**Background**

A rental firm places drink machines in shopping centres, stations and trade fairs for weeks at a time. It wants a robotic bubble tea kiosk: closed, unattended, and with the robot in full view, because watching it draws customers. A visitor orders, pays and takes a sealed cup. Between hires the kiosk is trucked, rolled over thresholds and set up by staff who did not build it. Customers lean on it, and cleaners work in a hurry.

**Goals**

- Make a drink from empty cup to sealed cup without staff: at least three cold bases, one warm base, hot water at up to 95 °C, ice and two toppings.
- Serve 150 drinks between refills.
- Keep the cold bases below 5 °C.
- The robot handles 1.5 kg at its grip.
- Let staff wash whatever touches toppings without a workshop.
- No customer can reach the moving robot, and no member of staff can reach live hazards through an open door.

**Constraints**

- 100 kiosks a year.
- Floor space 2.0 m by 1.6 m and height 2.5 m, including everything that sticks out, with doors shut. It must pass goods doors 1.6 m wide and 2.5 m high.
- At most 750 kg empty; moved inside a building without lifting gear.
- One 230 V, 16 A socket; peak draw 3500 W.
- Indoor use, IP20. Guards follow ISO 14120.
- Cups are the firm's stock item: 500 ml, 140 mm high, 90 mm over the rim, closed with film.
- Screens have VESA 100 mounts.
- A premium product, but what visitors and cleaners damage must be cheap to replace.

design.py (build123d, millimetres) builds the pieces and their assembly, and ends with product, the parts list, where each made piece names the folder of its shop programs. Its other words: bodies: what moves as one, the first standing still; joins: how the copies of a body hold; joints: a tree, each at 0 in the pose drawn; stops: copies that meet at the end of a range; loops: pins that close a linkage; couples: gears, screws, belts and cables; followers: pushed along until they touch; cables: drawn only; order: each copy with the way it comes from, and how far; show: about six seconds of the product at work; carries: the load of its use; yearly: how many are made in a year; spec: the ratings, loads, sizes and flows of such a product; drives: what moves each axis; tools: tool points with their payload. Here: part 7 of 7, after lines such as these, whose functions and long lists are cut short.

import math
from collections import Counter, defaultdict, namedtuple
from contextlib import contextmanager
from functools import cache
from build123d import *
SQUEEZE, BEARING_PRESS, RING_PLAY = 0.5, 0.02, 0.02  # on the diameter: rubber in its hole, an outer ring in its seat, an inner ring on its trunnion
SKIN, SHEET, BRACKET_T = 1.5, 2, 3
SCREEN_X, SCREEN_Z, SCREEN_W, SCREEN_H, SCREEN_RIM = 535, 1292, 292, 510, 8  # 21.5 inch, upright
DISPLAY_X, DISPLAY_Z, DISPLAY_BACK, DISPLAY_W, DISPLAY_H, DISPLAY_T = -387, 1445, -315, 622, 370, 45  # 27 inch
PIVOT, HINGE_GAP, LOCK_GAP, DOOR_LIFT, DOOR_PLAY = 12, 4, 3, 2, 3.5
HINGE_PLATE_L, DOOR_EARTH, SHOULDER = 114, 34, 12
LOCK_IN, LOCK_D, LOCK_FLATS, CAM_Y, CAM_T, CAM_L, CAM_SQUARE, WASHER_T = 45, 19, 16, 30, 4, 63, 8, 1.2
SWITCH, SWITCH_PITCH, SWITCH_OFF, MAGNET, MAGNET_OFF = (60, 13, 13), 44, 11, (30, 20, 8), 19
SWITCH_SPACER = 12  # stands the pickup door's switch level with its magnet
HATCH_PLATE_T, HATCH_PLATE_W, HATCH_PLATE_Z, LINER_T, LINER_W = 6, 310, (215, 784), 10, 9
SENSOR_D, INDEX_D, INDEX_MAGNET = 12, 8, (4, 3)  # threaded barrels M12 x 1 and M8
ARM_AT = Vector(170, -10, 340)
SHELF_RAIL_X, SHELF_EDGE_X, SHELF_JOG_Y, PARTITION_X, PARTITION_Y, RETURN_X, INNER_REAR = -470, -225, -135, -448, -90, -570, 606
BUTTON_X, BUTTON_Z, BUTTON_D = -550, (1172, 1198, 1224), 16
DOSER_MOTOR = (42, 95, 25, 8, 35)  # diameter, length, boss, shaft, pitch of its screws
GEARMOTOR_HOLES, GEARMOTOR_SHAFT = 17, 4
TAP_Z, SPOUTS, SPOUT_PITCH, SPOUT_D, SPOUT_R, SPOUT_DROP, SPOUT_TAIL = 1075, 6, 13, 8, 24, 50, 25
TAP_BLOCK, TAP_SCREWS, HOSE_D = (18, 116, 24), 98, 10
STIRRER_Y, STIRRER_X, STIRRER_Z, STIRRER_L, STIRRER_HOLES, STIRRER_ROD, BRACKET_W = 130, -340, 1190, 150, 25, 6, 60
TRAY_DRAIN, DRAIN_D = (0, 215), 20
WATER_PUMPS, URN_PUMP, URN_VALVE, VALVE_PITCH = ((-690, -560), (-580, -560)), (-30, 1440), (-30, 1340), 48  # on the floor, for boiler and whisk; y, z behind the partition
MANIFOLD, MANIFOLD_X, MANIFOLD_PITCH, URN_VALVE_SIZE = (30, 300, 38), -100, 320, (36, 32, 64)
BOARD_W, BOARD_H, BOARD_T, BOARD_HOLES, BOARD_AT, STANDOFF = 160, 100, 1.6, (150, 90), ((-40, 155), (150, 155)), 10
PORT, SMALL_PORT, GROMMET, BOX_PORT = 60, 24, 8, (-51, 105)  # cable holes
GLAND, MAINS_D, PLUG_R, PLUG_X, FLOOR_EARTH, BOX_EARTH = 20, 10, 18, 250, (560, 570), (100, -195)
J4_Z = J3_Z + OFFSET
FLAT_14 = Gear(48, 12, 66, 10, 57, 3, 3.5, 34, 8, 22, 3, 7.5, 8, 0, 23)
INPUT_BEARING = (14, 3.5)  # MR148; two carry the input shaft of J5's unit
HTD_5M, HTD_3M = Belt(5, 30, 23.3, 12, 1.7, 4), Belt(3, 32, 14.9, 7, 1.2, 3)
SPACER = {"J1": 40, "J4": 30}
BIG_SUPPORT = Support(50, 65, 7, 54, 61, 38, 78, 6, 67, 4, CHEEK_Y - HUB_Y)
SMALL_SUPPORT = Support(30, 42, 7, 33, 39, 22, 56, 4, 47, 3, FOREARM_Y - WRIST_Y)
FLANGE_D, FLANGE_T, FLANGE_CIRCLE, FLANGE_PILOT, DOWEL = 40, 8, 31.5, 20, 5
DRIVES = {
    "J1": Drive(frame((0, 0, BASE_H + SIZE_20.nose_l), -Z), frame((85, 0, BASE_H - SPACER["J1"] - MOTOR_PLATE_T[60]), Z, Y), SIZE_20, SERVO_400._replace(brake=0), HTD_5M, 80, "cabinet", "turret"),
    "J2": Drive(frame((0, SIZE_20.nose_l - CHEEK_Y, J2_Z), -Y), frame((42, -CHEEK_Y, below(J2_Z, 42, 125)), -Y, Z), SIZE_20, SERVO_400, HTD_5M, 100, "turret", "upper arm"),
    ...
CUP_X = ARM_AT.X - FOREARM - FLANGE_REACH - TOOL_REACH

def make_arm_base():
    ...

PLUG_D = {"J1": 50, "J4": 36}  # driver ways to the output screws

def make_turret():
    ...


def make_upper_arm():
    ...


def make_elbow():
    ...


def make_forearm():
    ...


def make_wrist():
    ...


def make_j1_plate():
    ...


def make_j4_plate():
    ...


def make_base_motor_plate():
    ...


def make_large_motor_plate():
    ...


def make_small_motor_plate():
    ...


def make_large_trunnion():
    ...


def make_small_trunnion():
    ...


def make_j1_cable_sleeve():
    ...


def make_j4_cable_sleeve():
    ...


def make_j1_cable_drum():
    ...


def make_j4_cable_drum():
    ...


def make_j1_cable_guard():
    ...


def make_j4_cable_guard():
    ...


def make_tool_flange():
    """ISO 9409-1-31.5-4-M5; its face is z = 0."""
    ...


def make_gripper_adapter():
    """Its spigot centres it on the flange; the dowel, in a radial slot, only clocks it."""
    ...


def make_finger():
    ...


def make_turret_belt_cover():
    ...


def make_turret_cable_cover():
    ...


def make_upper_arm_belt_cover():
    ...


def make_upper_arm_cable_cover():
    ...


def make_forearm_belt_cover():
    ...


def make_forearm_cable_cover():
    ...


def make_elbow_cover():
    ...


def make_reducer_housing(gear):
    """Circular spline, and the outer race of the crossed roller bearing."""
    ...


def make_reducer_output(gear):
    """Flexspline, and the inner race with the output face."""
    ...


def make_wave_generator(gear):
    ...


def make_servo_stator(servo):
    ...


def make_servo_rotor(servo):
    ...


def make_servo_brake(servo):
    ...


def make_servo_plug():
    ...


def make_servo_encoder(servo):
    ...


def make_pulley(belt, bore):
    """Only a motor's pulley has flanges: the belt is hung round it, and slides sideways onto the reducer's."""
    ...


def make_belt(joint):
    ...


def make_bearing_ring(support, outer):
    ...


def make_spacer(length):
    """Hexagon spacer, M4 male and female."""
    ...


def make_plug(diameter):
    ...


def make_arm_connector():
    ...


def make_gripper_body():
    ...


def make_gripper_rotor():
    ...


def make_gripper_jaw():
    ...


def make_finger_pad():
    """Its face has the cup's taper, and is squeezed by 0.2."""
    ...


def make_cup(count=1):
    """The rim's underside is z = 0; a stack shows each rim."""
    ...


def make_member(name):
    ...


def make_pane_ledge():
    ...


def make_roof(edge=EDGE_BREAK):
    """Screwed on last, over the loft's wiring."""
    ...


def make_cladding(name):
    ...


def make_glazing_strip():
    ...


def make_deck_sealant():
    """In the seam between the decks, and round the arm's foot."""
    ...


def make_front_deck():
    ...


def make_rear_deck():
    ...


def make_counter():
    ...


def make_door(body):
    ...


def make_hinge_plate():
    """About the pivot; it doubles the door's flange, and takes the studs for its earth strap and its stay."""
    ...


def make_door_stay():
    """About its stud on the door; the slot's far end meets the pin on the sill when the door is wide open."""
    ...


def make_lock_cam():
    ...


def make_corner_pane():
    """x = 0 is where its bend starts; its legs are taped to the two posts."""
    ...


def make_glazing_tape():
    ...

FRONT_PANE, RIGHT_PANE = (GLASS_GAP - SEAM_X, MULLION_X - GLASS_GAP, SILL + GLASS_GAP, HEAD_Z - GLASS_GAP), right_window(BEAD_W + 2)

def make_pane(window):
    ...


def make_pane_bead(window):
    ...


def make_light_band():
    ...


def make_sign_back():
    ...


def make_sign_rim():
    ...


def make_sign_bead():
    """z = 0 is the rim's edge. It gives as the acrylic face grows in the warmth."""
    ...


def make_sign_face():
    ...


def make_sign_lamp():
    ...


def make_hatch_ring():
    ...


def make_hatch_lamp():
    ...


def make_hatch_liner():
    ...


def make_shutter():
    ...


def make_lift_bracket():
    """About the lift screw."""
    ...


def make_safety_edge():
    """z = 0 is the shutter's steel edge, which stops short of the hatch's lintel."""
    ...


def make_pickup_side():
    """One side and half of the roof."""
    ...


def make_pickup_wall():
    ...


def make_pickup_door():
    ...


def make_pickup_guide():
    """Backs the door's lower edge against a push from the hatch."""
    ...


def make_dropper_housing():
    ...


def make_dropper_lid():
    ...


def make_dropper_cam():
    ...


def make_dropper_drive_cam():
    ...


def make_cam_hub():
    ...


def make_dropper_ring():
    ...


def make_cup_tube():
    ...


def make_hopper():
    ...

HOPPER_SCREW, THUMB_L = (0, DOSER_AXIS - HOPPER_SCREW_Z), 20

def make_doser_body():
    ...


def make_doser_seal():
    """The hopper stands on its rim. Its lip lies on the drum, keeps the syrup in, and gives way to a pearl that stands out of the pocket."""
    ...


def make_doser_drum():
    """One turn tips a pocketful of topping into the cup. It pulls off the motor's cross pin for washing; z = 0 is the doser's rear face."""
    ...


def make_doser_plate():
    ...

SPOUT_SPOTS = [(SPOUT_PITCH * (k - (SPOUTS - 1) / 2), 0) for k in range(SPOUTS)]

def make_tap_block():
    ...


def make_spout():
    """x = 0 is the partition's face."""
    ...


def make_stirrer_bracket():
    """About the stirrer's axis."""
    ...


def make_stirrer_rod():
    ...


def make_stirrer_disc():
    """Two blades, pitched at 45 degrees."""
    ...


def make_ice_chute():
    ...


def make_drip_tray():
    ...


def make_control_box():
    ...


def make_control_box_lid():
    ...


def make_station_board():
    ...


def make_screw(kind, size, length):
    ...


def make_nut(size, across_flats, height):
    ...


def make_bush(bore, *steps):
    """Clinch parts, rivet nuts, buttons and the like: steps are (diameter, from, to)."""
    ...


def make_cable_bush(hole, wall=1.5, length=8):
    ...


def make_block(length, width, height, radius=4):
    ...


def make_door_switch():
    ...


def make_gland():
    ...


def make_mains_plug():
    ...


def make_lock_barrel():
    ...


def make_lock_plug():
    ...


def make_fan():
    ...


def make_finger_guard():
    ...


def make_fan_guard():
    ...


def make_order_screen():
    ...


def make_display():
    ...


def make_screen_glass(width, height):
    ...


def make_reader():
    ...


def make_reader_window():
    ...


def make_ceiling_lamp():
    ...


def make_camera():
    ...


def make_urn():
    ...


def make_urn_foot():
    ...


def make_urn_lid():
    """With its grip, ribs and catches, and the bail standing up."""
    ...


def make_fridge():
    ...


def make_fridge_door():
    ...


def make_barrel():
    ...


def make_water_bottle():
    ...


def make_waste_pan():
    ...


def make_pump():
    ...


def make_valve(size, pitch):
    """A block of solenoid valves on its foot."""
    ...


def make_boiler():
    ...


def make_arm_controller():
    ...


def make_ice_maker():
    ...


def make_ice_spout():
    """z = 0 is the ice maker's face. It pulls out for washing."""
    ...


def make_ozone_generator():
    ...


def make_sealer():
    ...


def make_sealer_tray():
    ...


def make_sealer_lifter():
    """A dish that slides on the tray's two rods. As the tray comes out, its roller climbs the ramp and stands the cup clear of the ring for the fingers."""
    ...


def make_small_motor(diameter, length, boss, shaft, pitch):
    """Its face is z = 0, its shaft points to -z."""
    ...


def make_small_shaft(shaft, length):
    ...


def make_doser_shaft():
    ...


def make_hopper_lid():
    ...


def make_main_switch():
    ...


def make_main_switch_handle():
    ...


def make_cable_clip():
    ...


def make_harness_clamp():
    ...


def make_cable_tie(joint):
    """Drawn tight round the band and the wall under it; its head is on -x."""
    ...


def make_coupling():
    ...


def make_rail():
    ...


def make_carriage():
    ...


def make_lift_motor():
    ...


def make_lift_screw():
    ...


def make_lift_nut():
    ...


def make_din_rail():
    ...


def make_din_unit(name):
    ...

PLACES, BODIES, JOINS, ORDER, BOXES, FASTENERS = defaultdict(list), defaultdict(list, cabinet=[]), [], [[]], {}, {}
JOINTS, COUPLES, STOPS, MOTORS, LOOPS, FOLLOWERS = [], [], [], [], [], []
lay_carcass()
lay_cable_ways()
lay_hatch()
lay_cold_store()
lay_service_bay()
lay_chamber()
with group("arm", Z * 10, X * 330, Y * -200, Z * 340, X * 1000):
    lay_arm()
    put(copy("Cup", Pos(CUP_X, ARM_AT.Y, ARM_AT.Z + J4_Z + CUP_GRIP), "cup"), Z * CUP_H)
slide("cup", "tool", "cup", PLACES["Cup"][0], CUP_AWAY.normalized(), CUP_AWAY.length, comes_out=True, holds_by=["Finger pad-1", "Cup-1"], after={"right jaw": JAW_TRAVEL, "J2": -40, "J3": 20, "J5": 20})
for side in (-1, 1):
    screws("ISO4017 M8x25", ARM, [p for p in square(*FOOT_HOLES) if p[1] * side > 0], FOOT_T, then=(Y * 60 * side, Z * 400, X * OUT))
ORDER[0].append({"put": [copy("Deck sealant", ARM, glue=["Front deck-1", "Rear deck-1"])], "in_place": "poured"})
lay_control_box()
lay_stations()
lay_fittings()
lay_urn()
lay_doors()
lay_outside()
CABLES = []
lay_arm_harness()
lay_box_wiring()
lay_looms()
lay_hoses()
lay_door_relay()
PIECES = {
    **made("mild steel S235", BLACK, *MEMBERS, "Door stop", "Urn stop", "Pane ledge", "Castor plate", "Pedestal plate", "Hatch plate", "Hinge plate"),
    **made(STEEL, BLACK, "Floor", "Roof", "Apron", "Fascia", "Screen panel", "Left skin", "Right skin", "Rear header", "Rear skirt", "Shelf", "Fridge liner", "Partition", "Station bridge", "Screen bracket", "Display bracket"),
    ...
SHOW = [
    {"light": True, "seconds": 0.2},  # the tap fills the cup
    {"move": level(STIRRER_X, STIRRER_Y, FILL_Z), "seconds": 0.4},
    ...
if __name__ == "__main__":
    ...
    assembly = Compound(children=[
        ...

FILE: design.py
        *[place * make_cable_bush(SMALL_PORT) for place in PLACES["Cable bush 24"]],  # Cable bush 24
        *[place * make_bush(4.5, (GROMMET + 4, 0, 1.5), (GROMMET + SQUEEZE, -HATCH_PLATE_T - SKIN, 0)) for place in PLACES["Grommet"]],  # Grommet
        PLACES["Cable gland"][0] * make_gland(),  # Cable gland-1
        PLACES["Gland nut"][0] * make_nut(GLAND, 26, 6),  # Gland nut-1
        *[place * make_bush(0, (5, 0, 12)) for place in PLACES["Earth stud"]],  # Earth stud
        *[place * make_nut(5, 8, 4.7) for place in PLACES["Nut M5"]],  # Nut M5
        PLACES["Mains plug"][0] * make_mains_plug(),  # Mains plug-1
        PLACES["Hatch ring"][0] * make_hatch_ring(),  # Hatch ring-1
        PLACES["Hatch lamp"][0] * make_hatch_lamp(),  # Hatch lamp-1
        *[place * make_screw("ISO7380", 4, 16) for place in PLACES["Button screw M4x16"]],  # Button screw M4x16
        PLACES["Hatch liner"][0] * make_hatch_liner(),  # Hatch liner-1
        *[place * make_rail() for place in PLACES["Profile rail"]],  # Profile rail
        *[place * make_carriage() for place in PLACES["Carriage"]],  # Carriage
        *[place * make_screw("ISO4762", 3, 8) for place in PLACES["Cap screw M3x8 with thread lock"]],  # Cap screw M3x8 with thread lock
        PLACES["Shutter"][0] * make_shutter(),  # Shutter-1
        PLACES["Safety edge"][0] * make_safety_edge(),  # Safety edge-1
        *[place * make_screw("ISO7380", 3, 5) for place in PLACES["Button screw M3x5 with thread lock"]],  # Button screw M3x5 with thread lock
        *[place * make_lift_bracket() for place in PLACES["Lift bracket"]],  # Lift bracket
        *[place * make_lift_motor() for place in PLACES["Lift motor"]],  # Lift motor
        *[place * make_lift_screw() for place in PLACES["Lift screw"]],  # Lift screw
        *[place * make_lift_nut() for place in PLACES["Lift nut"]],  # Lift nut
        *[place * make_screw("ISO7380", 3, 6) for place in PLACES["Button screw M3x6 with thread lock"]],  # Button screw M3x6 with thread lock
        *[place * make_screw("ISO7380", 4, 8) for place in PLACES["Button screw M4x8"]],  # Button screw M4x8
        *[place * make_block(*MAGNET, 2) for place in PLACES["Switch magnet"]],  # Switch magnet
        PLACES["Refrigerator"][0] * make_fridge(),  # Refrigerator-1
        *[place * make_pump() for place in PLACES["Pump"]],  # Pump
        *[place * make_screw("ISO4762", 4, 12) for place in PLACES["Cap screw M4x12 with thread lock"]],  # Cap screw M4x12 with thread lock
        PLACES["Rinse valves"][0] * make_valve(MANIFOLD, MANIFOLD_PITCH),  # Rinse valves-1
        *[place * make_barrel() for place in PLACES["Tea barrel"]],  # Tea barrel
        PLACES["Refrigerator door"][0] * make_fridge_door(),  # Refrigerator door-1
        *[place * make_screw("TAPPING", 4.2, 9.5) for place in PLACES["Tapping screw 4.2x9.5"]],  # Tapping screw 4.2x9.5
        PLACES["Water bottle"][0] * make_water_bottle(),  # Water bottle-1
        PLACES["Waste pan"][0] * make_waste_pan(),  # Waste pan-1
        PLACES["Arm controller"][0] * make_arm_controller(),  # Arm controller-1
        PLACES["Ice chute"][0] * make_ice_chute(),  # Ice chute-1
        PLACES["Tap block"][0] * make_tap_block(),  # Tap block-1
        *[place * make_spout() for place in PLACES["Spout"]],  # Spout
        *[place * make_screw("ISO4026", 4, 8) for place in PLACES["Set screw M4x8 with thread lock"]],  # Set screw M4x8 with thread lock
        *[place * make_screw("TAPPING", 4.2, 25) for place in PLACES["Tapping screw 4.2x25"]],  # Tapping screw 4.2x25
        PLACES["Stirrer bracket"][0] * make_stirrer_bracket(),  # Stirrer bracket-1
        PLACES["Rinse nozzle"][0] * make_bush(3, (SENSOR_D, -14, 0), (17, 0, 4), (SPOUT_D, 4, 20)),  # Rinse nozzle-1
        *[place * make_nut(SENSOR_D, 17, 4) for place in PLACES["Panel nut M12"]],  # Panel nut M12
        PLACES["Stirrer motor"][0] * make_small_motor(36, 60, 13, 5, STIRRER_HOLES),  # Stirrer motor-1
        PLACES["Stirrer motor shaft"][0] * make_small_shaft(5, 17),  # Stirrer motor shaft-1
        PLACES["Coupling"][0] * make_coupling(),  # Coupling-1
        *[place * make_screw("ISO4026", 4, 5) for place in PLACES["Set screw M4x5 with thread lock"]],  # Set screw M4x5 with thread lock
        PLACES["Stirrer rod"][0] * make_stirrer_rod(),  # Stirrer rod-1
        PLACES["Stirrer disc"][0] * make_stirrer_disc(),  # Stirrer disc-1
        *[place * make_bush(0, (SENSOR_D, -38, 0), (17, 0, 3)) for place in PLACES["Cup sensor"]],  # Cup sensor
        PLACES["Urn valve"][0] * make_valve(URN_VALVE_SIZE, VALVE_PITCH),  # Urn valve-1
        PLACES["Ozone generator"][0] * make_ozone_generator(),  # Ozone generator-1
        *[place * make_bush(0, (19, 0, 2), (12, 2, 3.5), (BUTTON_D, -24, 0)) for place in PLACES["Push button"]],  # Push button
        *[place * make_nut(BUTTON_D, 19, 3) for place in PLACES["Button nut"]],  # Button nut
        PLACES["Drip tray"][0] * make_drip_tray(),  # Drip tray-1
        *[place * make_bush(16, (26, 0, 1), (DRAIN_D + SQUEEZE, -30, 0)) for place in PLACES["Drain fitting"]],  # Drain fitting
        PLACES["Ice maker"][0] * make_ice_maker(),  # Ice maker-1
        PLACES["Boiler"][0] * make_boiler(),  # Boiler-1
        PLACES["Ice spout"][0] * make_ice_spout(),  # Ice spout-1
        PLACES["Hose sleeve"][0] * make_bush(HOSE_D + 0.2, (14, 0, 90)),  # Hose sleeve-1
        PLACES["Counter"][0] * make_counter(),  # Counter-1
        *[place * make_pickup_side() for place in PLACES["Pickup side"]],  # Pickup side
        PLACES["Pickup wall"][0] * make_pickup_wall(),  # Pickup wall-1
        *[place * make_spacer(SWITCH_SPACER) for place in PLACES["Spacer 12"]],  # Spacer 12
        *[place * make_door_switch() for place in PLACES["Door switch"]],  # Door switch
        *[place * make_screw("ISO4762", 4, 20) for place in PLACES["Cap screw M4x20 with thread lock"]],  # Cap screw M4x20 with thread lock
        *[place * make_screw("ISO4762", 4, 16) for place in PLACES["Cap screw M4x16 with thread lock"]],  # Cap screw M4x16 with thread lock
        PLACES["Pickup door"][0] * make_pickup_door(),  # Pickup door-1
        PLACES["Pickup guide"][0] * make_pickup_guide(),  # Pickup guide-1
        *[place * make_screw("TAPPING", 4.2, 19) for place in PLACES["Tapping screw 4.2x19"]],  # Tapping screw 4.2x19
        *[place * make_screw("ISO7380", 4, 25) for place in PLACES["Button screw M4x25"]],  # Button screw M4x25
        *[place * make_nut(4, 7, 5) for place in PLACES["Lock nut M4"]],  # Lock nut M4
        PLACES["Front deck"][0] * make_front_deck(),  # Front deck-1
        PLACES["Rear deck"][0] * make_rear_deck(),  # Rear deck-1
        PLACES["Level sensor"][0] * make_bush(0, (SENSOR_D, -14, 30), (17, 0, 4)),  # Level sensor-1
        *[place * make_bush(0, (DOWEL, 0, 10)) for place in PLACES["Dowel"]],  # Dowel
        PLACES["Cup sealer"][0] * make_sealer(),  # Cup sealer-1
        PLACES["Sealer tray"][0] * make_sealer_tray(),  # Sealer tray-1
        PLACES["Sealer lifter"][0] * make_sealer_lifter(),  # Sealer lifter-1
        PLACES["Arm base"][0] * make_arm_base(),  # Arm base-1
        PLACES["Arm connector"][0] * make_arm_connector(),  # Arm connector-1
        PLACES["Signal connector"][0] * make_arm_connector(),  # Signal connector-1
        PLACES["J1 plate"][0] * make_j1_plate(),  # J1 plate-1
        PLACES["J1 reducer housing"][0] * make_reducer_housing(DRIVES["J1"].gear),  # J1 reducer housing-1
        PLACES["J1 flexspline"][0] * make_reducer_output(DRIVES["J1"].gear),  # J1 flexspline-1
        PLACES["J1 wave generator"][0] * make_wave_generator(DRIVES["J1"].gear),  # J1 wave generator-1
        *[place * make_screw("ISO4762", 5, 16) for place in PLACES["Cap screw M5x16 with thread lock"]],  # Cap screw M5x16 with thread lock
        *[place * make_pulley(HTD_5M, 30) for place in PLACES["Pulley 5M bore 30"]],  # Pulley 5M bore 30
        *[place * make_spacer(SPACER["J1"]) for place in PLACES["Spacer 40"]],  # Spacer 40
        PLACES["Base motor plate"][0] * make_base_motor_plate(),  # Base motor plate-1
        PLACES["J1 servo stator"][0] * make_servo_stator(DRIVES["J1"].servo),  # J1 servo stator-1
        PLACES["J1 servo rotor"][0] * make_servo_rotor(DRIVES["J1"].servo),  # J1 servo rotor-1
        PLACES["J1 servo encoder"][0] * make_servo_encoder(DRIVES["J1"].servo),  # J1 servo encoder-1
        *[place * make_screw("ISO4762", 5, 12) for place in PLACES["Cap screw M5x12 with thread lock"]],  # Cap screw M5x12 with thread lock
        *[place * make_servo_plug() for place in PLACES["Servo plug"]],  # Servo plug
        *[place * make_pulley(HTD_5M, 14) for place in PLACES["Pulley 5M bore 14"]],  # Pulley 5M bore 14
        PLACES["J1 belt"][0] * make_belt("J1"),  # J1 belt-1
        PLACES["Turret"][0] * make_turret(),  # Turret-1
        PLACES["J1 cable sleeve"][0] * make_j1_cable_sleeve(),  # J1 cable sleeve-1
        PLACES["Plug 50"][0] * make_plug(PLUG_D["J1"] + SQUEEZE),  # Plug 50-1
        PLACES["J1 cable drum"][0] * make_j1_cable_drum(),  # J1 cable drum-1
        *[place * make_cable_tie("J1") for place in PLACES["J1 cable tie"]],  # J1 cable tie
        PLACES["J1 cable guard"][0] * make_j1_cable_guard(),  # J1 cable guard-1
        PLACES["Upper arm"][0] * make_upper_arm(),  # Upper arm-1
        *[place * make_bearing_ring(BIG_SUPPORT, True) for place in PLACES["Bearing 6810 outer ring"]],  # Bearing 6810 outer ring
        *[place * make_bearing_ring(BIG_SUPPORT, False) for place in PLACES["Bearing 6810 inner ring"]],  # Bearing 6810 inner ring
        PLACES["J2 reducer housing"][0] * make_reducer_housing(DRIVES["J2"].gear),  # J2 reducer housing-1
        PLACES["J2 flexspline"][0] * make_reducer_output(DRIVES["J2"].gear),  # J2 flexspline-1
        PLACES["J2 wave generator"][0] * make_wave_generator(DRIVES["J2"].gear),  # J2 wave generator-1
        *[place * make_large_motor_plate() for place in PLACES["Large motor plate"]],  # Large motor plate
        PLACES["J2 servo stator"][0] * make_servo_stator(DRIVES["J2"].servo),  # J2 servo stator-1
        PLACES["J2 servo rotor"][0] * make_servo_rotor(DRIVES["J2"].servo),  # J2 servo rotor-1
        PLACES["J2 servo encoder"][0] * make_servo_encoder(DRIVES["J2"].servo),  # J2 servo encoder-1
        PLACES["J2 servo brake"][0] * make_servo_brake(DRIVES["J2"].servo),  # J2 servo brake-1
        PLACES["J2 belt"][0] * make_belt("J2"),  # J2 belt-1
        *[place * make_large_trunnion() for place in PLACES["Large trunnion"]],  # Large trunnion
        *[place * make_cable_bush(BIG_SUPPORT.way, length=25) for place in PLACES["Cable bush 38"]],  # Cable bush 38
        *[place * make_harness_clamp() for place in PLACES["Harness clamp"]],  # Harness clamp
        PLACES["Elbow"][0] * make_elbow(),  # Elbow-1
        PLACES["J3 reducer housing"][0] * make_reducer_housing(DRIVES["J3"].gear),  # J3 reducer housing-1

        PLACES["J3 flexspline"][0] * make_reducer_output(DRIVES["J3"].gear),  # J3 flexspline-1
        PLACES["J3 wave generator"][0] * make_wave_generator(DRIVES["J3"].gear),  # J3 wave generator-1
        PLACES["Pulley 5M bore 25"][0] * make_pulley(HTD_5M, 25),  # Pulley 5M bore 25-1
        PLACES["J3 servo stator"][0] * make_servo_stator(DRIVES["J3"].servo),  # J3 servo stator-1
        PLACES["J3 servo rotor"][0] * make_servo_rotor(DRIVES["J3"].servo),  # J3 servo rotor-1
        PLACES["J3 servo encoder"][0] * make_servo_encoder(DRIVES["J3"].servo),  # J3 servo encoder-1
        PLACES["J3 servo brake"][0] * make_servo_brake(DRIVES["J3"].servo),  # J3 servo brake-1
        PLACES["J3 belt"][0] * make_belt("J3"),  # J3 belt-1
        PLACES["J4 plate"][0] * make_j4_plate(),  # J4 plate-1
        PLACES["J4 reducer housing"][0] * make_reducer_housing(DRIVES["J4"].gear),  # J4 reducer housing-1
        PLACES["J4 flexspline"][0] * make_reducer_output(DRIVES["J4"].gear),  # J4 flexspline-1
        PLACES["J4 wave generator"][0] * make_wave_generator(DRIVES["J4"].gear),  # J4 wave generator-1
        *[place * make_screw("ISO4762", 3, 16) for place in PLACES["Cap screw M3x16 with thread lock"]],  # Cap screw M3x16 with thread lock
        PLACES["Pulley 3M bore 20"][0] * make_pulley(HTD_3M, 20),  # Pulley 3M bore 20-1
        *[place * make_screw("ISO4026", 3, 3) for place in PLACES["Set screw M3x3 with thread lock"]],  # Set screw M3x3 with thread lock
        *[place * make_spacer(SPACER["J4"]) for place in PLACES["Spacer 30"]],  # Spacer 30
        *[place * make_small_motor_plate() for place in PLACES["Small motor plate"]],  # Small motor plate
        PLACES["J4 servo stator"][0] * make_servo_stator(DRIVES["J4"].servo),  # J4 servo stator-1
        PLACES["J4 servo rotor"][0] * make_servo_rotor(DRIVES["J4"].servo),  # J4 servo rotor-1
        PLACES["J4 servo encoder"][0] * make_servo_encoder(DRIVES["J4"].servo),  # J4 servo encoder-1
        PLACES["J4 servo brake"][0] * make_servo_brake(DRIVES["J4"].servo),  # J4 servo brake-1
        *[place * make_pulley(HTD_3M, 8) for place in PLACES["Pulley 3M bore 8"]],  # Pulley 3M bore 8
        *[place * make_screw("ISO4026", 3, 8) for place in PLACES["Set screw M3x8 with thread lock"]],  # Set screw M3x8 with thread lock
        *[place * make_screw("ISO4762", 4, 10) for place in PLACES["Cap screw M4x10 with thread lock"]],  # Cap screw M4x10 with thread lock
        PLACES["J4 belt"][0] * make_belt("J4"),  # J4 belt-1
        PLACES["Forearm"][0] * make_forearm(),  # Forearm-1
        *[place * make_screw("ISO4762", 3, 12) for place in PLACES["Cap screw M3x12 with thread lock"]],  # Cap screw M3x12 with thread lock
        PLACES["J4 cable sleeve"][0] * make_j4_cable_sleeve(),  # J4 cable sleeve-1
        PLACES["Plug 36"][0] * make_plug(PLUG_D["J4"] + SQUEEZE),  # Plug 36-1
        PLACES["J4 cable drum"][0] * make_j4_cable_drum(),  # J4 cable drum-1
        *[place * make_cable_tie("J4") for place in PLACES["J4 cable tie"]],  # J4 cable tie
        PLACES["J4 cable guard"][0] * make_j4_cable_guard(),  # J4 cable guard-1
        PLACES["Wrist"][0] * make_wrist(),  # Wrist-1
        PLACES["Bearing 6806 outer ring"][0] * make_bearing_ring(SMALL_SUPPORT, True),  # Bearing 6806 outer ring-1
        PLACES["Bearing 6806 inner ring"][0] * make_bearing_ring(SMALL_SUPPORT, False),  # Bearing 6806 inner ring-1
        PLACES["J5 reducer housing"][0] * make_reducer_housing(DRIVES["J5"].gear),  # J5 reducer housing-1
        PLACES["J5 flexspline"][0] * make_reducer_output(DRIVES["J5"].gear),  # J5 flexspline-1
        PLACES["J5 wave generator"][0] * make_wave_generator(DRIVES["J5"].gear),  # J5 wave generator-1
        *[place * make_bush(FLAT_14.shaft + 0.04, (INPUT_BEARING[0], 0, INPUT_BEARING[1])) for place in PLACES["J5 input bearing"]],  # J5 input bearing
        PLACES["J5 servo stator"][0] * make_servo_stator(DRIVES["J5"].servo),  # J5 servo stator-1
        PLACES["J5 servo rotor"][0] * make_servo_rotor(DRIVES["J5"].servo),  # J5 servo rotor-1
        PLACES["J5 servo encoder"][0] * make_servo_encoder(DRIVES["J5"].servo),  # J5 servo encoder-1
        PLACES["J5 servo brake"][0] * make_servo_brake(DRIVES["J5"].servo),  # J5 servo brake-1
        PLACES["J5 belt"][0] * make_belt("J5"),  # J5 belt-1
        *[place * make_screw("ISO4762", 3, 10) for place in PLACES["Cap screw M3x10 with thread lock"]],  # Cap screw M3x10 with thread lock
        PLACES["Small trunnion"][0] * make_small_trunnion(),  # Small trunnion-1
        PLACES["Cable bush 22"][0] * make_cable_bush(SMALL_SUPPORT.way, length=19),  # Cable bush 22-1
        PLACES["J6 reducer housing"][0] * make_reducer_housing(DRIVES["J6"].gear),  # J6 reducer housing-1
        PLACES["J6 flexspline"][0] * make_reducer_output(DRIVES["J6"].gear),  # J6 flexspline-1
        PLACES["J6 wave generator"][0] * make_wave_generator(DRIVES["J6"].gear),  # J6 wave generator-1
        PLACES["J6 servo stator"][0] * make_servo_stator(DRIVES["J6"].servo),  # J6 servo stator-1
        PLACES["J6 servo rotor"][0] * make_servo_rotor(DRIVES["J6"].servo),  # J6 servo rotor-1
        PLACES["J6 servo encoder"][0] * make_servo_encoder(DRIVES["J6"].servo),  # J6 servo encoder-1
        *[place * make_cable_clip() for place in PLACES["Cable clip"]],  # Cable clip
        PLACES["Tool flange"][0] * make_tool_flange(),  # Tool flange-1
        PLACES["Turret belt cover"][0] * make_turret_belt_cover(),  # Turret belt cover-1
        *[place * make_screw("ISO4762", 4, 25) for place in PLACES["Cap screw M4x25 with thread lock"]],  # Cap screw M4x25 with thread lock
        PLACES["Turret cable cover"][0] * make_turret_cable_cover(),  # Turret cable cover-1
        PLACES["Upper arm belt cover"][0] * make_upper_arm_belt_cover(),  # Upper arm belt cover-1
        PLACES["Upper arm cable cover"][0] * make_upper_arm_cable_cover(),  # Upper arm cable cover-1
        PLACES["Forearm belt cover"][0] * make_forearm_belt_cover(),  # Forearm belt cover-1
        PLACES["Forearm cable cover"][0] * make_forearm_cable_cover(),  # Forearm cable cover-1
        PLACES["Elbow cover"][0] * make_elbow_cover(),  # Elbow cover-1
        PLACES["Tool dowel"][0] * make_bush(0, (DOWEL, 0, 18)),  # Tool dowel-1
        PLACES["Gripper adapter"][0] * make_gripper_adapter(),  # Gripper adapter-1
        *[place * make_screw("ISO4762", 5, 10) for place in PLACES["Cap screw M5x10 with thread lock"]],  # Cap screw M5x10 with thread lock
        PLACES["Gripper body"][0] * make_gripper_body(),  # Gripper body-1
        *[place * make_gripper_jaw() for place in PLACES["Gripper jaw"]],  # Gripper jaw
        PLACES["Gripper rotor"][0] * make_gripper_rotor(),  # Gripper rotor-1
        *[place * make_finger() for place in PLACES["Finger"]],  # Finger
        *[place * make_finger_pad() for place in PLACES["Finger pad"]],  # Finger pad
        PLACES["Cup"][0] * make_cup(),  # Cup-1
        *[place * make_screw("ISO4017", 8, 25) for place in PLACES["Hexagon bolt M8x25 with thread lock"]],  # Hexagon bolt M8x25 with thread lock
        PLACES["Deck sealant"][0] * make_deck_sealant(),  # Deck sealant-1
        PLACES["Control box"][0] * make_control_box(),  # Control box-1
        *[place * make_bush(3, (4.2, 0, STANDOFF)) for place in PLACES["Standoff"]],  # Standoff
        *[place * make_station_board() for place in PLACES["Station board"]],  # Station board
        *[place * make_din_rail() for place in PLACES["DIN rail"]],  # DIN rail
        PLACES["Leakage breaker"][0] * make_din_unit("Leakage breaker"),  # Leakage breaker-1
        PLACES["Fridge breaker"][0] * make_din_unit("Fridge breaker"),  # Fridge breaker-1
        PLACES["Priority relay"][0] * make_din_unit("Priority relay"),  # Priority relay-1
        PLACES["Contactor"][0] * make_din_unit("Contactor"),  # Contactor-1
        PLACES["Guard contactor"][0] * make_din_unit("Guard contactor"),  # Guard contactor-1
        PLACES["Power supply"][0] * make_din_unit("Power supply"),  # Power supply-1
        PLACES["Safety relay"][0] * make_din_unit("Safety relay"),  # Safety relay-1
        PLACES["Guard relay"][0] * make_din_unit("Guard relay"),  # Guard relay-1
        PLACES["Edge relay"][0] * make_din_unit("Edge relay"),  # Edge relay-1
        PLACES["Door relay"][0] * make_din_unit("Door relay"),  # Door relay-1
        PLACES["Stepper driver"][0] * make_din_unit("Stepper driver"),  # Stepper driver-1
        PLACES["Pickup driver"][0] * make_din_unit("Pickup driver"),  # Pickup driver-1
        PLACES["Router"][0] * make_din_unit("Router"),  # Router-1
        PLACES["Mains terminals"][0] * make_din_unit("Mains terminals"),  # Mains terminals-1
        PLACES["Terminal block"][0] * make_din_unit("Terminal block"),  # Terminal block-1
        PLACES["Safety terminals"][0] * make_din_unit("Safety terminals"),  # Safety terminals-1
        *[place * make_bush(0, (20, 0, 4), (17, 4, 8), (BUTTON_D, -24, 0)) for place in PLACES["Lamp button"]],  # Lamp button
        PLACES["Control box lid"][0] * make_control_box_lid(),  # Control box lid-1
        *[place * make_dropper_housing() for place in PLACES["Dropper housing"]],  # Dropper housing
        *[place * make_dropper_drive_cam() for place in PLACES["Dropper drive cam"]],  # Dropper drive cam
        *[place * make_dropper_cam() for place in PLACES["Dropper cam"]],  # Dropper cam
        *[place * make_bush(0, (INDEX_MAGNET[0], 0, INDEX_MAGNET[1])) for place in PLACES["Index magnet"]],  # Index magnet
        *[place * make_dropper_ring() for place in PLACES["Dropper ring"]],  # Dropper ring
        *[place * make_dropper_lid() for place in PLACES["Dropper lid"]],  # Dropper lid
        *[place * make_small_motor(25, 62, 7, GEARMOTOR_SHAFT, GEARMOTOR_HOLES) for place in PLACES["Gearmotor"]],  # Gearmotor
        *[place * make_small_shaft(GEARMOTOR_SHAFT, 12) for place in PLACES["Gearmotor shaft"]],  # Gearmotor shaft
        *[place * make_cam_hub() for place in PLACES["Cam hub"]],  # Cam hub
        *[place * make_screw("ISO4026", 3, 4) for place in PLACES["Set screw M3x4 with thread lock"]],  # Set screw M3x4 with thread lock
        *[place * make_bush(0, (INDEX_D, -6, 30), (13, 0, 4)) for place in PLACES["Index sensor"]],  # Index sensor
        *[place * make_screw("ISO4762", 4, 50) for place in PLACES["Cap screw M4x50"]],  # Cap screw M4x50
        *[place * make_cup_tube() for place in PLACES["Cup tube"]],  # Cup tube
        *[place * make_cup(36) for place in PLACES["Cup stack"]],  # Cup stack
        *[place * make_doser_body() for place in PLACES["Doser body"]],  # Doser body
        *[place * make_doser_drum() for place in PLACES["Doser drum"]],  # Doser drum
        *[place * make_doser_plate() for place in PLACES["Doser plate"]],  # Doser plate
        *[place * make_small_motor(*DOSER_MOTOR) for place in PLACES["Doser motor"]],  # Doser motor
        *[place * make_doser_shaft() for place in PLACES["Doser motor shaft"]],  # Doser motor shaft
        *[place * make_screw("ISO7380", 3, 8) for place in PLACES["Button screw M3x8 with thread lock"]],  # Button screw M3x8 with thread lock
        *[place * make_bush(0, (5, -THUMB_L, 0), (20, 0, 4)) for place in PLACES["Thumb screw"]],  # Thumb screw
        *[place * make_doser_seal() for place in PLACES["Doser seal"]],  # Doser seal
        *[place * make_hopper() for place in PLACES["Hopper"]],  # Hopper
        *[place * make_hopper_lid() for place in PLACES["Hopper lid"]],  # Hopper lid
        *[place * make_glazing_tape() for place in PLACES["Glazing tape"]],  # Glazing tape
        *[place * make_corner_pane() for place in PLACES["Corner pane"]],  # Corner pane
        PLACES["Ceiling lamp"][0] * make_ceiling_lamp(),  # Ceiling lamp-1
        *[place * make_camera() for place in PLACES["Camera"]],  # Camera
        PLACES["Display"][0] * make_display(),  # Display-1
        PLACES["Display glass"][0] * make_screen_glass(DISPLAY_W, DISPLAY_H),  # Display glass-1
        PLACES["Order screen"][0] * make_order_screen(),  # Order screen-1
        PLACES["Order screen glass"][0] * make_screen_glass(SCREEN_W, SCREEN_H),  # Order screen glass-1
        PLACES["Payment reader"][0] * make_reader(),  # Payment reader-1
        PLACES["Reader window"][0] * make_reader_window(),  # Reader window-1
        *[place * make_bush(0, (29, 0, 10), (18, 10, 18), (40, 18, 30), (22, -45, 0)) for place in PLACES["Stop button"]],  # Stop button
        *[place * make_nut(22, 27, 5) for place in PLACES["Stop button nut"]],  # Stop button nut
        PLACES["Main switch handle"][0] * make_main_switch_handle(),  # Main switch handle-1
        PLACES["Main switch"][0] * make_main_switch(),  # Main switch-1
        PLACES["Urn foot"][0] * make_urn_foot(),  # Urn foot-1
        PLACES["Urn"][0] * make_urn(),  # Urn-1
        PLACES["Urn lid"][0] * make_urn_lid(),  # Urn lid-1
        *[place * make_bush(6, (9, -14, 0), (13, 0, DOOR_LIFT)) for place in PLACES["Rivet nut"]],  # Rivet nut
        PLACES["Upper door"][0] * make_door("upper door"),  # Upper door-1
        *[place * make_hinge_plate() for place in PLACES["Hinge plate"]],  # Hinge plate
        *[place * make_bush(0, (5, 0, 12)) for place in PLACES["Stay stud"]],  # Stay stud
        *[place * make_door_stay() for place in PLACES["Door stay"]],  # Door stay
        *[place * make_nut(5, 8, 6.2) for place in PLACES["Lock nut M5"]],  # Lock nut M5
        *[place * make_fan() for place in PLACES["Fan"]],  # Fan
        *[place * make_fan_guard() for place in PLACES["Fan guard"]],  # Fan guard
        *[place * make_finger_guard() for place in PLACES["Finger guard"]],  # Finger guard
        *[place * make_lock_barrel() for place in PLACES["Lock barrel"]],  # Lock barrel
        *[place * make_lock_plug() for place in PLACES["Lock plug"]],  # Lock plug
        *[place * make_nut(LOCK_D, 22, 4) for place in PLACES["Lock nut"]],  # Lock nut
        *[place * make_bush(0, (6, -9.5, 0), (8, 0, SHOULDER), (13, SHOULDER, SHOULDER + 5.5)) for place in PLACES["Pivot screw"]],  # Pivot screw
        *[place * make_lock_cam() for place in PLACES["Lock cam"]],  # Lock cam
        *[place * make_bush(5.3, (15, 0, WASHER_T)) for place in PLACES["Cam washer"]],  # Cam washer
        *[place * make_screw("ISO7380", 5, 10) for place in PLACES["Button screw M5x10 with thread lock"]],  # Button screw M5x10 with thread lock
        PLACES["Lower door"][0] * make_door("lower door"),  # Lower door-1
        *[place * make_door("rear left door") for place in PLACES["Rear door"]],  # Rear door
        *[place * make_member("Door stiffener") for place in PLACES["Door stiffener"]],  # Door stiffener
        PLACES["Right door"][0] * make_door("right door"),  # Right door-1
        PLACES["Door stile"][0] * make_member("Door stile"),  # Door stile-1
        PLACES["Glazing strip"][0] * make_glazing_strip(),  # Glazing strip-1
        PLACES["Right pane bead"][0] * make_pane_bead(RIGHT_PANE),  # Right pane bead-1
        PLACES["Right pane"][0] * make_pane(RIGHT_PANE),  # Right pane-1
        *[place * make_pane_ledge() for place in PLACES["Setting block"]],  # Setting block
        PLACES["Front pane bead"][0] * make_pane_bead(FRONT_PANE),  # Front pane bead-1
        PLACES["Front pane"][0] * make_pane(FRONT_PANE),  # Front pane-1
        *[place * make_light_band() for place in PLACES["Light band"]],  # Light band
        PLACES["Sign back"][0] * make_sign_back(),  # Sign back-1
        PLACES["Sign rim"][0] * make_sign_rim(),  # Sign rim-1
        PLACES["Sign lamp"][0] * make_sign_lamp(),  # Sign lamp-1
        *[place * make_screw("ISO7380", 5, 8) for place in PLACES["Button screw M5x8"]],  # Button screw M5x8
        PLACES["Sign bead"][0] * make_sign_bead(),  # Sign bead-1
        PLACES["Sign face"][0] * make_sign_face(),  # Sign face-1
        *[place * make_cladding("Front cladding") for place in PLACES["Front cladding"]],  # Front cladding
        PLACES["Right cladding"][0] * make_cladding("Right cladding"),  # Right cladding-1
        PLACES["Left cladding"][0] * make_cladding("Left cladding"),  # Left cladding-1
        PLACES["Roof"][0] * make_roof(),  # Roof-1
    ])

product = {
    "name": "Robotic bubble tea kiosk with six-axis arm",
    "yearly": 100,
    "pieces": PIECES,
    "bodies": dict(BODIES),
    "joins": JOINS,
    "joints": JOINTS,
    "stops": STOPS,
    "loops": LOOPS,
    "couples": COUPLES,
    "followers": FOLLOWERS,
    "drives": MOTORS,
    "tools": [{"on": "Gripper body-1", "at": [CUP_X, ARM_AT.Y, ARM_AT.Z + J4_Z], "payload_kg": 1.5}],
    "cables": CABLES,
    "order": ORDER[0],
    "show": SHOW,
    "carries": [{"on": ["Counter-1"], "newtons": 100}, {"on": ["Shelf-1"], "newtons": 300}, {"on": ["Floor-1"], "newtons": 1000}],
    "spec": {
        "grams": 600000, "volts": 230, "watts": 3500, "ip": 20, "hot": {"Boiler-1": 95},
        "mates": [["Screen bracket-1", "VESA 100"], ["Display bracket-1", "VESA 100"]],
        "flows": [{"of": "tea", "bar": 1, "in": [PARTITION_X - SPOUT_TAIL + 2, ARM_AT.Y + y, TAP_Z], "out": [CUP_X, ARM_AT.Y + y, TAP_Z - SPOUT_DROP + 2], "bore": 4} for y, _ in SPOUT_SPOTS],
    },
}
